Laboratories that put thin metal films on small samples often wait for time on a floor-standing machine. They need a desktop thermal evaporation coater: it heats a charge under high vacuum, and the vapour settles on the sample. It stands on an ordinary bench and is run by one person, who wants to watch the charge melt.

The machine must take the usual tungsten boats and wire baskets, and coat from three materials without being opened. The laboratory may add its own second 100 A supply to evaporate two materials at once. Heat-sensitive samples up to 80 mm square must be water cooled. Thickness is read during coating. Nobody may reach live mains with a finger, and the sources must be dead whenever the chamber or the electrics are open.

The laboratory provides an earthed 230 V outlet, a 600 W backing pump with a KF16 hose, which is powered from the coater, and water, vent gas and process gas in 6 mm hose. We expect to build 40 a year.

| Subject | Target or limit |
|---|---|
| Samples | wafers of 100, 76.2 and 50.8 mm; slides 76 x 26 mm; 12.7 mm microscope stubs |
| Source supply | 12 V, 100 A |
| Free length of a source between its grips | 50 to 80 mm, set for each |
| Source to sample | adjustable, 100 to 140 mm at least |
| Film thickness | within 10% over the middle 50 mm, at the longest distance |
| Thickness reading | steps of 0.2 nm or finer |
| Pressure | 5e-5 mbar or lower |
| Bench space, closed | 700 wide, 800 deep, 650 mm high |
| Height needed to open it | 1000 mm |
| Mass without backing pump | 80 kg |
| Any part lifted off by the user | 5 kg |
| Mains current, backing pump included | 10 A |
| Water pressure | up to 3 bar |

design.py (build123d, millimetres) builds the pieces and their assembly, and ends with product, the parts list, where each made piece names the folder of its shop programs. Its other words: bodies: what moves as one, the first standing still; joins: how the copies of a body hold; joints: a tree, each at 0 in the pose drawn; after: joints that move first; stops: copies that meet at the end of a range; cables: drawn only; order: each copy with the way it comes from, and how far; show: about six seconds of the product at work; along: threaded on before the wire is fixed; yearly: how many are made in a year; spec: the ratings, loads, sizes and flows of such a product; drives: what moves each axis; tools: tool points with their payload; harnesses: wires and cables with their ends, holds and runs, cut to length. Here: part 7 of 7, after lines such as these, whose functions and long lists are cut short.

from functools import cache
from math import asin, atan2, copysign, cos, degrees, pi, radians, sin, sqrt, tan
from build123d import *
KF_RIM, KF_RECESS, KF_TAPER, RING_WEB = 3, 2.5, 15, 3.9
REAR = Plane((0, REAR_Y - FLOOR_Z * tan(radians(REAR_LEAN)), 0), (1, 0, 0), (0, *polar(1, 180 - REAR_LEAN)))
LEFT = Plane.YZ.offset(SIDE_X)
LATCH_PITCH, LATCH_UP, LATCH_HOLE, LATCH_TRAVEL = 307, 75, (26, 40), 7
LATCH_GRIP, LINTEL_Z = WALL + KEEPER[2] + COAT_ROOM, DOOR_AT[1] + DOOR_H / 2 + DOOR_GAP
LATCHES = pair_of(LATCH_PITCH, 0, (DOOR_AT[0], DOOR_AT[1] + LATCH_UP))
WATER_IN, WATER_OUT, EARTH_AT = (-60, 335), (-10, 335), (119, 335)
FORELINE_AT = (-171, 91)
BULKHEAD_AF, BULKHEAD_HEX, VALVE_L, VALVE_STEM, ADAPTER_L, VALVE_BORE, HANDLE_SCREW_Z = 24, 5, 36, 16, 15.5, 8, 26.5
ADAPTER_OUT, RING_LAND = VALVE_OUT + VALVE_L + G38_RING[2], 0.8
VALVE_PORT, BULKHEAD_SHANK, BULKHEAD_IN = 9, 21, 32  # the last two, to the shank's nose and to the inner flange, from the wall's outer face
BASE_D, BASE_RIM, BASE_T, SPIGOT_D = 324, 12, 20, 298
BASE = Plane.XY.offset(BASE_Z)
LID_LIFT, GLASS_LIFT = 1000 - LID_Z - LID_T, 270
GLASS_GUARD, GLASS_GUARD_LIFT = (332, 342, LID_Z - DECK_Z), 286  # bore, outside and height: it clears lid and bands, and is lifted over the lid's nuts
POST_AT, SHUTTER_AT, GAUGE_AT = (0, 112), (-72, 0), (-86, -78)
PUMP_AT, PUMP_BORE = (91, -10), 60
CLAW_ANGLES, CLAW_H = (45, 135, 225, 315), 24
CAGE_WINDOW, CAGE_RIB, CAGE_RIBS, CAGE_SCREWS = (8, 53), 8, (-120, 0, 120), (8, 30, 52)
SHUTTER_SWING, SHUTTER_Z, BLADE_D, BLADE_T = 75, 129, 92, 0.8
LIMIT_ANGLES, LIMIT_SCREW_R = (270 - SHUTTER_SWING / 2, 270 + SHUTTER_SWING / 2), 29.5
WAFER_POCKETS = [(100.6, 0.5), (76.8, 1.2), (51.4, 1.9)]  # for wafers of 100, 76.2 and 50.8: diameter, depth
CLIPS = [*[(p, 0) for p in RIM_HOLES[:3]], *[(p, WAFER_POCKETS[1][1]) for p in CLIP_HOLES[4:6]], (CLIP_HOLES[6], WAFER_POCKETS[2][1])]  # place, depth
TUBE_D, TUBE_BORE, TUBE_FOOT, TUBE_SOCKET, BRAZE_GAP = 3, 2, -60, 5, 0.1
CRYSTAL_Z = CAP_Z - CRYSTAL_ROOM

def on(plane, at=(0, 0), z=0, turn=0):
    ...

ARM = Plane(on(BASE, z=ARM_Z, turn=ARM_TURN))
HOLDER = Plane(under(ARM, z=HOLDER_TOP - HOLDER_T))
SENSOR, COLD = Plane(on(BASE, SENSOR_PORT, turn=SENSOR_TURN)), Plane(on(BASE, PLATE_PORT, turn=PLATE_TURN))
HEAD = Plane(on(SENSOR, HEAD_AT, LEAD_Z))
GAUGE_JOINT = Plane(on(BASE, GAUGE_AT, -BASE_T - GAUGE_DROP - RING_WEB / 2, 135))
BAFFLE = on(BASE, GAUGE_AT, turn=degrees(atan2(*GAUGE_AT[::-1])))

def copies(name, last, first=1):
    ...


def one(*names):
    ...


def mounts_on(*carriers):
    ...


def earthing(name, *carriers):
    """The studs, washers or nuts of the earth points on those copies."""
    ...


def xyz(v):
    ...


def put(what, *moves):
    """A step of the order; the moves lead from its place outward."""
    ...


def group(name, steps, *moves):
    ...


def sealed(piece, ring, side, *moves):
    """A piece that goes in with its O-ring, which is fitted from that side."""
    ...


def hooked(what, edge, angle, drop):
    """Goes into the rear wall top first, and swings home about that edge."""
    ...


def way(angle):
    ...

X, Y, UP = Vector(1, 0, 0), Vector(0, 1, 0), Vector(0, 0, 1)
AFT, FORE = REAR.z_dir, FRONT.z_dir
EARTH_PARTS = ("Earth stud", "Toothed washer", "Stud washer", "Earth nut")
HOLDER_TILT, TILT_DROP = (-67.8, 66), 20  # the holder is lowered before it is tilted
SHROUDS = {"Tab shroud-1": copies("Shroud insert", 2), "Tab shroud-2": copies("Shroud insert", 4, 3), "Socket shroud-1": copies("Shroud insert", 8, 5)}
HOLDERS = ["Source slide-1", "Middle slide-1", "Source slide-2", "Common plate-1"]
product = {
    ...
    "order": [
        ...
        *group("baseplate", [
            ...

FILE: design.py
            *[put([f"{name}-{k}" for name in ("Coax feedthrough", "Feedthrough insulator", "Feedthrough pin")], UP * 80) for k in (1, 2)], put(copies("Feedthrough nut", 2), -UP * 30),
            *sealed("Gauge port-1", "Port seal-7", UP, -UP * 60), put("Gauge nut-1", UP * 50),

            put("Gauge baffle-1", UP * 50), put("Baffle set screw-1", Plane(BAFFLE).x_dir * 60),
            *sealed("Gauge ring-1", "Gauge seal-1", UP, -UP * 100), put("Vacuum gauge-1", -UP * 100),
            *[put(f"{name}-{k}", GAUGE_JOINT.y_dir * travel) for name in ("Gauge clamp", "Gauge clamp screw") for k, travel in ((1, 80), (2, -80))],
            put(copies("Gas inlet", 2), UP * 80), put(copies("Inlet disc", 2), UP * 50),
            *[step for k in (1, 2) for step in sealed(f"Gas nipple-{k}", f"Gas seal-{k}", UP, -UP * 60)],
            *[put(earthing(name, "Baseplate-1"), -UP * 60) for name in EARTH_PARTS[1:3]], put("Bond screw-1", -UP * 60),
            put(one("Bearing outer ring", "Bearing inner ring"), -UP * 60), put("Bearing spacer-1", -UP * 60), put(["Bearing outer ring-2", "Bearing inner ring-2"], -UP * 60),
            *group("shaft", [put("Shutter shaft-1"), put(copies("Shaft seal", 2), -UP * 70)], UP * 110),
            put(copies("Pillar", 3), -UP * 60),
            *group("shutter drive", [
                put("Motor plate-1"), put("Stop pin-1", UP * 20), put(one("Shutter motor case", "Shutter motor shaft"), -UP * 30), put(copies("Shutter motor screw", 4), UP * 30),
                put("Shutter coupling-1", UP * 30), put("Coupling screw-2", Y * 40),
                *[put(f"Limit sensor-{k}", way(a) * 50) for k, a in enumerate(LIMIT_ANGLES, 1)], put(copies("Limit screw", 2), UP * 50)], -UP * 60),
            put(copies("Pillar screw", 3), -UP * 80), put("Coupling screw-1", Y * 200),
            put(copies("Gas seal", 4, 3), -UP * 120), put(one("Vent valve", "Leak valve"), -UP * 120),
            *sealed("Pump ring-1", "Pump seal-1", UP, -UP * 160), put(one("Turbo case", "Turbo rotor"), -UP * 160), put(mounts_on("Turbo case"), Y * 150),
            *[put(f"Claw-{k}", -UP * 3, way(a) * 8, -UP * 190) for k, a in enumerate(CLAW_ANGLES, 1)], put(copies("Claw screw", 4), -UP * 200),
            put(copies("Pin bush", 4), UP * 70), put(copies("Yoke pillar", 2), -UP * 220),
            *group("pins", [
                put("Pin yoke-1"), put(copies("Current pin", 4), UP * 60), put(copies("Pin fitting", 4), Y * 10, -UP * 50), put(copies("Pin fitting", 8, 5), -Y * 10, -UP * 50),
                put(copies("Pin spacer", 4), UP * 60), put(copies("Pin seal", 4), UP * 60)], -UP * 260),
            *[put(copies(name, 4), UP * 40) for name in ("Pin washer", "Pin spring washer", "Pin nut")], put(copies("Yoke screw", 2), -UP * 200),
            put(copies("Lug washer", 8, 5), -UP * 160), put(copies("Lug screw", 8, 5), -UP * 160), put("Hose fork-2", -UP * 160),
            put("Source tray-1", UP * 60), put(copies("Divider", 2), UP * 60), put(copies("Tray screw", 4), UP * 60),
        ], UP * 300),
        *[put(copies("Baseplate screw", 2 * k, 2 * k - 1), -UP * 60, out * 220) for k, out in enumerate((X, -X, -Y), 1)],
        *sealed("Hose ring-1", "Hose seal-1", Y, -Y * 260), *sealed("Hose ring-2", "Hose seal-2", X, -X * 40, -Y * 200),
        put("Foreline hose-1", (-X - Y) * 5, -Y * 260),
        *[put(f"{name}-{k}", *moves) for name in ("Hose clamp", "Hose clamp screw")
          for k, moves in enumerate(([X * 200], [-X * 25, -Y * 260], [-Y * 25, -X * 30, UP * 50, -Y * 200], [Y * 100, UP * 80, X * 80]), 1)],
        put(one("Pump socket", "Socket flap", "Flap rivet"), X * 40),
        *group("socket shroud", [put("Socket shroud-1"), put(SHROUDS["Socket shroud-1"], X * 20), put("Socket grommet-1", -X * 20)], -X * 25, -Y * 150),
        put(copies("Socket screw", 4), X * 40),
        *group("roof", [put("Drip roof-1"), put(mounts_on("Drip roof") + copies("Roof grommet", 2), UP * 30)], UP + Y * 20, -X * 320), put(copies("Roof screw", 2), -X * 100),
        # The chamber is furnished
        put(HOLDERS, UP * 60), put(copies("Slide screw", 4), UP * 60),
        put([*copies("Basket", 2), "Boat-1"], UP * 60), put(copies("Source clamp", 6), UP * 60), put(copies("Clamp screw", 6), UP * 60),
        *group("cage", [put("Pump cage-1"), put("Cage mesh-1", -UP * 70), put(copies("Mesh strip", 3), -UP * 70),
                        *[put(copies("Mesh screw", 3 * k, 3 * k - 2), way(a) * 30) for k, a in enumerate(CAGE_RIBS, 1)]], UP * 90),
        *group("blade", [put("Blade block-1"), put("Shutter blade-1", UP * 20), put(copies("Blade screw", 2), UP * 20)], UP * 70),
        put("Blade set screw-1", -Y * 200),
        *group("post", [put("Post-1"), put("Post washer-1", -UP * 40)], UP * 200), put("Post set screw-1", Y * 250),
        *group("holder", [
            put("Motor housing-1"), put("Lead bush-1", ARM.y_dir * 40), put("Bush set screw-1", ARM.x_dir * 20),
            *[put([f"Stem bearing outer ring-{k}", f"Stem bearing inner ring-{k}"], UP * 50) for k in (1, 2)], put("Holder stem-1", -UP * 20),
            put(one("Holder motor case", "Holder motor shaft"), UP * 50), put("Stem set screw-2", -ARM.y_dir * 30),
            *group("platen", [put("Sample holder-1"), put("Holder pin-1", UP * 20),
                              put(copies("Sample clip", len(CLIPS)), -UP * 20), put([*copies("Clip screw", len(CLIPS)), "Long clip screw-1"], -UP * 20)], -UP * 20),
            put("Stem set screw-1", -ARM.y_dir * 70), put("Holder arm-1", ARM.y_dir * 60), put("Arm set screw-1", ARM.x_dir * 70),
            put("Post block-1", ARM.y_dir * 30), put("Block set screw-2", -ARM.x_dir * 70)], UP * 70),
        put("Block set screw-1", ARM.y_dir * 250),
        *group("sensor", [
            put("Water plug-1"), put("Union nut-1", UP * 30), put(one("Sensor feed tube", "Sensor return tube"), UP * 130),
            put("Sensor head-1", SENSOR.y_dir * 30), put("Head plug-1", SENSOR.x_dir * 20), put(copies("Hose nipple", 2), -UP * 30),
            put("Sensor jack-1", -SENSOR.y_dir * 16, UP * 30), put("Crystal contact-1", -UP * 30),
            *group("cap", [put("Crystal cap-1"), put("Crystal-1", UP * 20)], -UP * 30), put("Union seal-1", -UP * 120)], UP * 320),
        *group("cooler", [
            put("Water plug-2"), put("Union nut-2", UP * 30), put(one("Plate feed tube", "Plate return tube"), UP * 130), put("Plate stay-1", UP * 220),
            put("Stay dowel-1", COLD.y_dir * 30), *group("cold plate", [put("Cold plate-1"), put("Cold plate cover-1", UP * 20)], COLD.y_dir * 30),
            put(copies("Hose nipple", 4, 3), -UP * 30), put(copies("Plate clip", 4), -UP * 30), put(copies("Plate clip screw", 4), -UP * 30),
            put("Union seal-2", -UP * 120)], UP * 320),
        put(copies("Hose reducer", 2), -UP * 14, -Y * 25, UP * 14, -Y * 75, -UP * 14, -Y * 160), put(copies("Hose reducer", 4, 3), -UP * 14, -X * 200),
        put("Mains guard-1", -Y * 14, UP * 25, -Y * 200), put(copies("Guard screw", 4), -Y * 200), put("Guard roof-1", -Y * 200),
        put(copies("Guard roof screw", 2), -Y * 30, UP * 10, -Y * 170),
        # It is closed; latches and door are hooked in pawl first
        {"group": "door", "steps": [
            put("Door-1"), put(copies("Stay stud", 2), -X * 20), put(copies("Stay stud", 4, 3), X * 20),
            *[put(earthing(name, "Door-1"), -AFT * 30) for name in EARTH_PARTS], put("Door magnet-1", -AFT * 30),
            *[hooked([f"Latch case-{k}", f"Latch slide-{k}"], on(REAR, (x, z + LATCH_HOLE[1] / 2)), 20, 19) for k, (x, z) in enumerate(LATCHES, 1)]]},
        hooked("@door", on(REAR, (0, LINTEL_Z), -LATCH_GRIP), 10, 10),
        *[put(c, -out * 18, UP * 80 + Y * 3, Y * 227, out * 150) for k, (side, out) in enumerate((("Right", -X), ("Left", X)), 1)
          for c in (f"Pivot screw-{k}", f"{side} stay-1", copies("Stay nut", 2 * k, 2 * k - 1))],
        *[step for k, (side, out) in enumerate((("Left", X), ("Right", -X)), 1) for step in (
            *group(f"{side.lower()} panel", [
                put(f"Side panel-{k}"), *[put(earthing(name, f"Side panel-{k}"), -out * 20) for name in EARTH_PARTS],
                *group(f"{side.lower()} trim", [put(f"{side} trim-1"), put(copies("Trim insert", 4 * k, 4 * k - 3), -out * 20)], out * 20),
                put(copies("Trim screw", 4 * k, 4 * k - 3), -out * 20)], out * 80),
            put(copies("Panel screw", 5 * k, 5 * k - 4), out * 80))],
        *[step for k in (1, 2) for step in group(f"knob {k}", [put(f"Terminal knob-{k}"), put(f"Knob nut-{k}", -AFT * 30)], AFT * 40)],
        *group("glass", [put("Glass cylinder-1"), put("Rim gasket-1", -UP * 30), put("Rim band-1", -UP * 30), put("Rim gasket-2", UP * 30), put("Rim band-2", UP * 30)], UP * GLASS_LIFT),
        *group("lid", [put("Lid-1"), put(copies("Lid stud", 4), UP * 20), put(copies("Lid nut", 4), UP * 20)], UP * 30),
        put("Glass guard-1", UP * 300),
    ],
    "show": [
        {"move": {"foreline valve": 90, "turbo": 720, "fan": 720, "pump fan": 720}, "seconds": 0.8},
        {"move": {"shutter": SHUTTER_SWING, "sample rotation": 120, "turbo": 2160, "fan": 1800, "pump fan": 1800}, "seconds": 1},
        {"move": {"sample rotation": 300, "turbo": 4320, "fan": 3240, "pump fan": 3240}, "seconds": 1.5, "steady": True},
        {"move": {"shutter": 0, "sample rotation": 360, "turbo": 5400, "fan": 4320, "pump fan": 4320}, "seconds": 1},
        {"move": {"foreline valve": 0, "glass guard": GLASS_GUARD_LIFT, "lid": 300}, "seconds": 0.9},
        {"move": {"glass": GLASS_LIFT, "holder height": -TILT_DROP, "latch 1": LATCH_TRAVEL, "latch 2": LATCH_TRAVEL}, "seconds": 0.8},
        {"move": {"holder tilt": -60, "door": 90, "flap": 90}, "seconds": 1},
    ],
    "spec": {
        "grams": 62000,
        "volts": 230, "watts": 2200, "mbar": 1e-5, "wafer": 100, "rpm": 20,
        "flows": [
            {"of": "water", "bar": 3, "in": xyz(on(REAR, WATER_IN, 40)), "out": xyz(on(REAR, WATER_OUT, 14)), "bore": TUBE_BORE},
            {"of": "air", "bar": 1, "in": xyz(on(BASE, PUMP_AT, -BASE_T / 2)), "out": xyz(on(LEFT, FORELINE_AT, ADAPTER_OUT + ADAPTER_L / 2)),
             "open": {"foreline valve": 90}, "shut": {"foreline valve": 0}},
        ],
        "loads": [{"in": "Glass cylinder-1", "bar": -1}, *[{"in": c, "bar": 4} for c in one("Cold plate", "Sensor head")]],  # the air outside; the water against vacuum
        "vacuum": one("Baseplate", "Glass cylinder", "Lid"),
        "mates": [
            ["Flange adapter-1", "KF16 flange", xyz(on(LEFT, FORELINE_AT, ADAPTER_OUT + ADAPTER_L)), xyz(X)],
            ["Inner flange-1", "KF16 flange", xyz(on(LEFT, FORELINE_AT, -BULKHEAD_IN)), xyz(-X)],
            ["Gauge port-1", "KF25 flange", xyz(on(GAUGE_JOINT, z=RING_WEB / 2)), xyz(-UP)],
            ["Baseplate-1", "baseplate hole 26", xyz(on(BASE, POST_AT)), xyz(UP)],
            ["Sample holder-1", "wafer pocket 100", xyz(on(HOLDER, z=-WAFER_POCKETS[0][1])), xyz(-UP)],
            ["Crystal cap-1", "crystal seat", xyz(on(HEAD, z=CRYSTAL_Z)), xyz(UP)],
        ],
    },
}
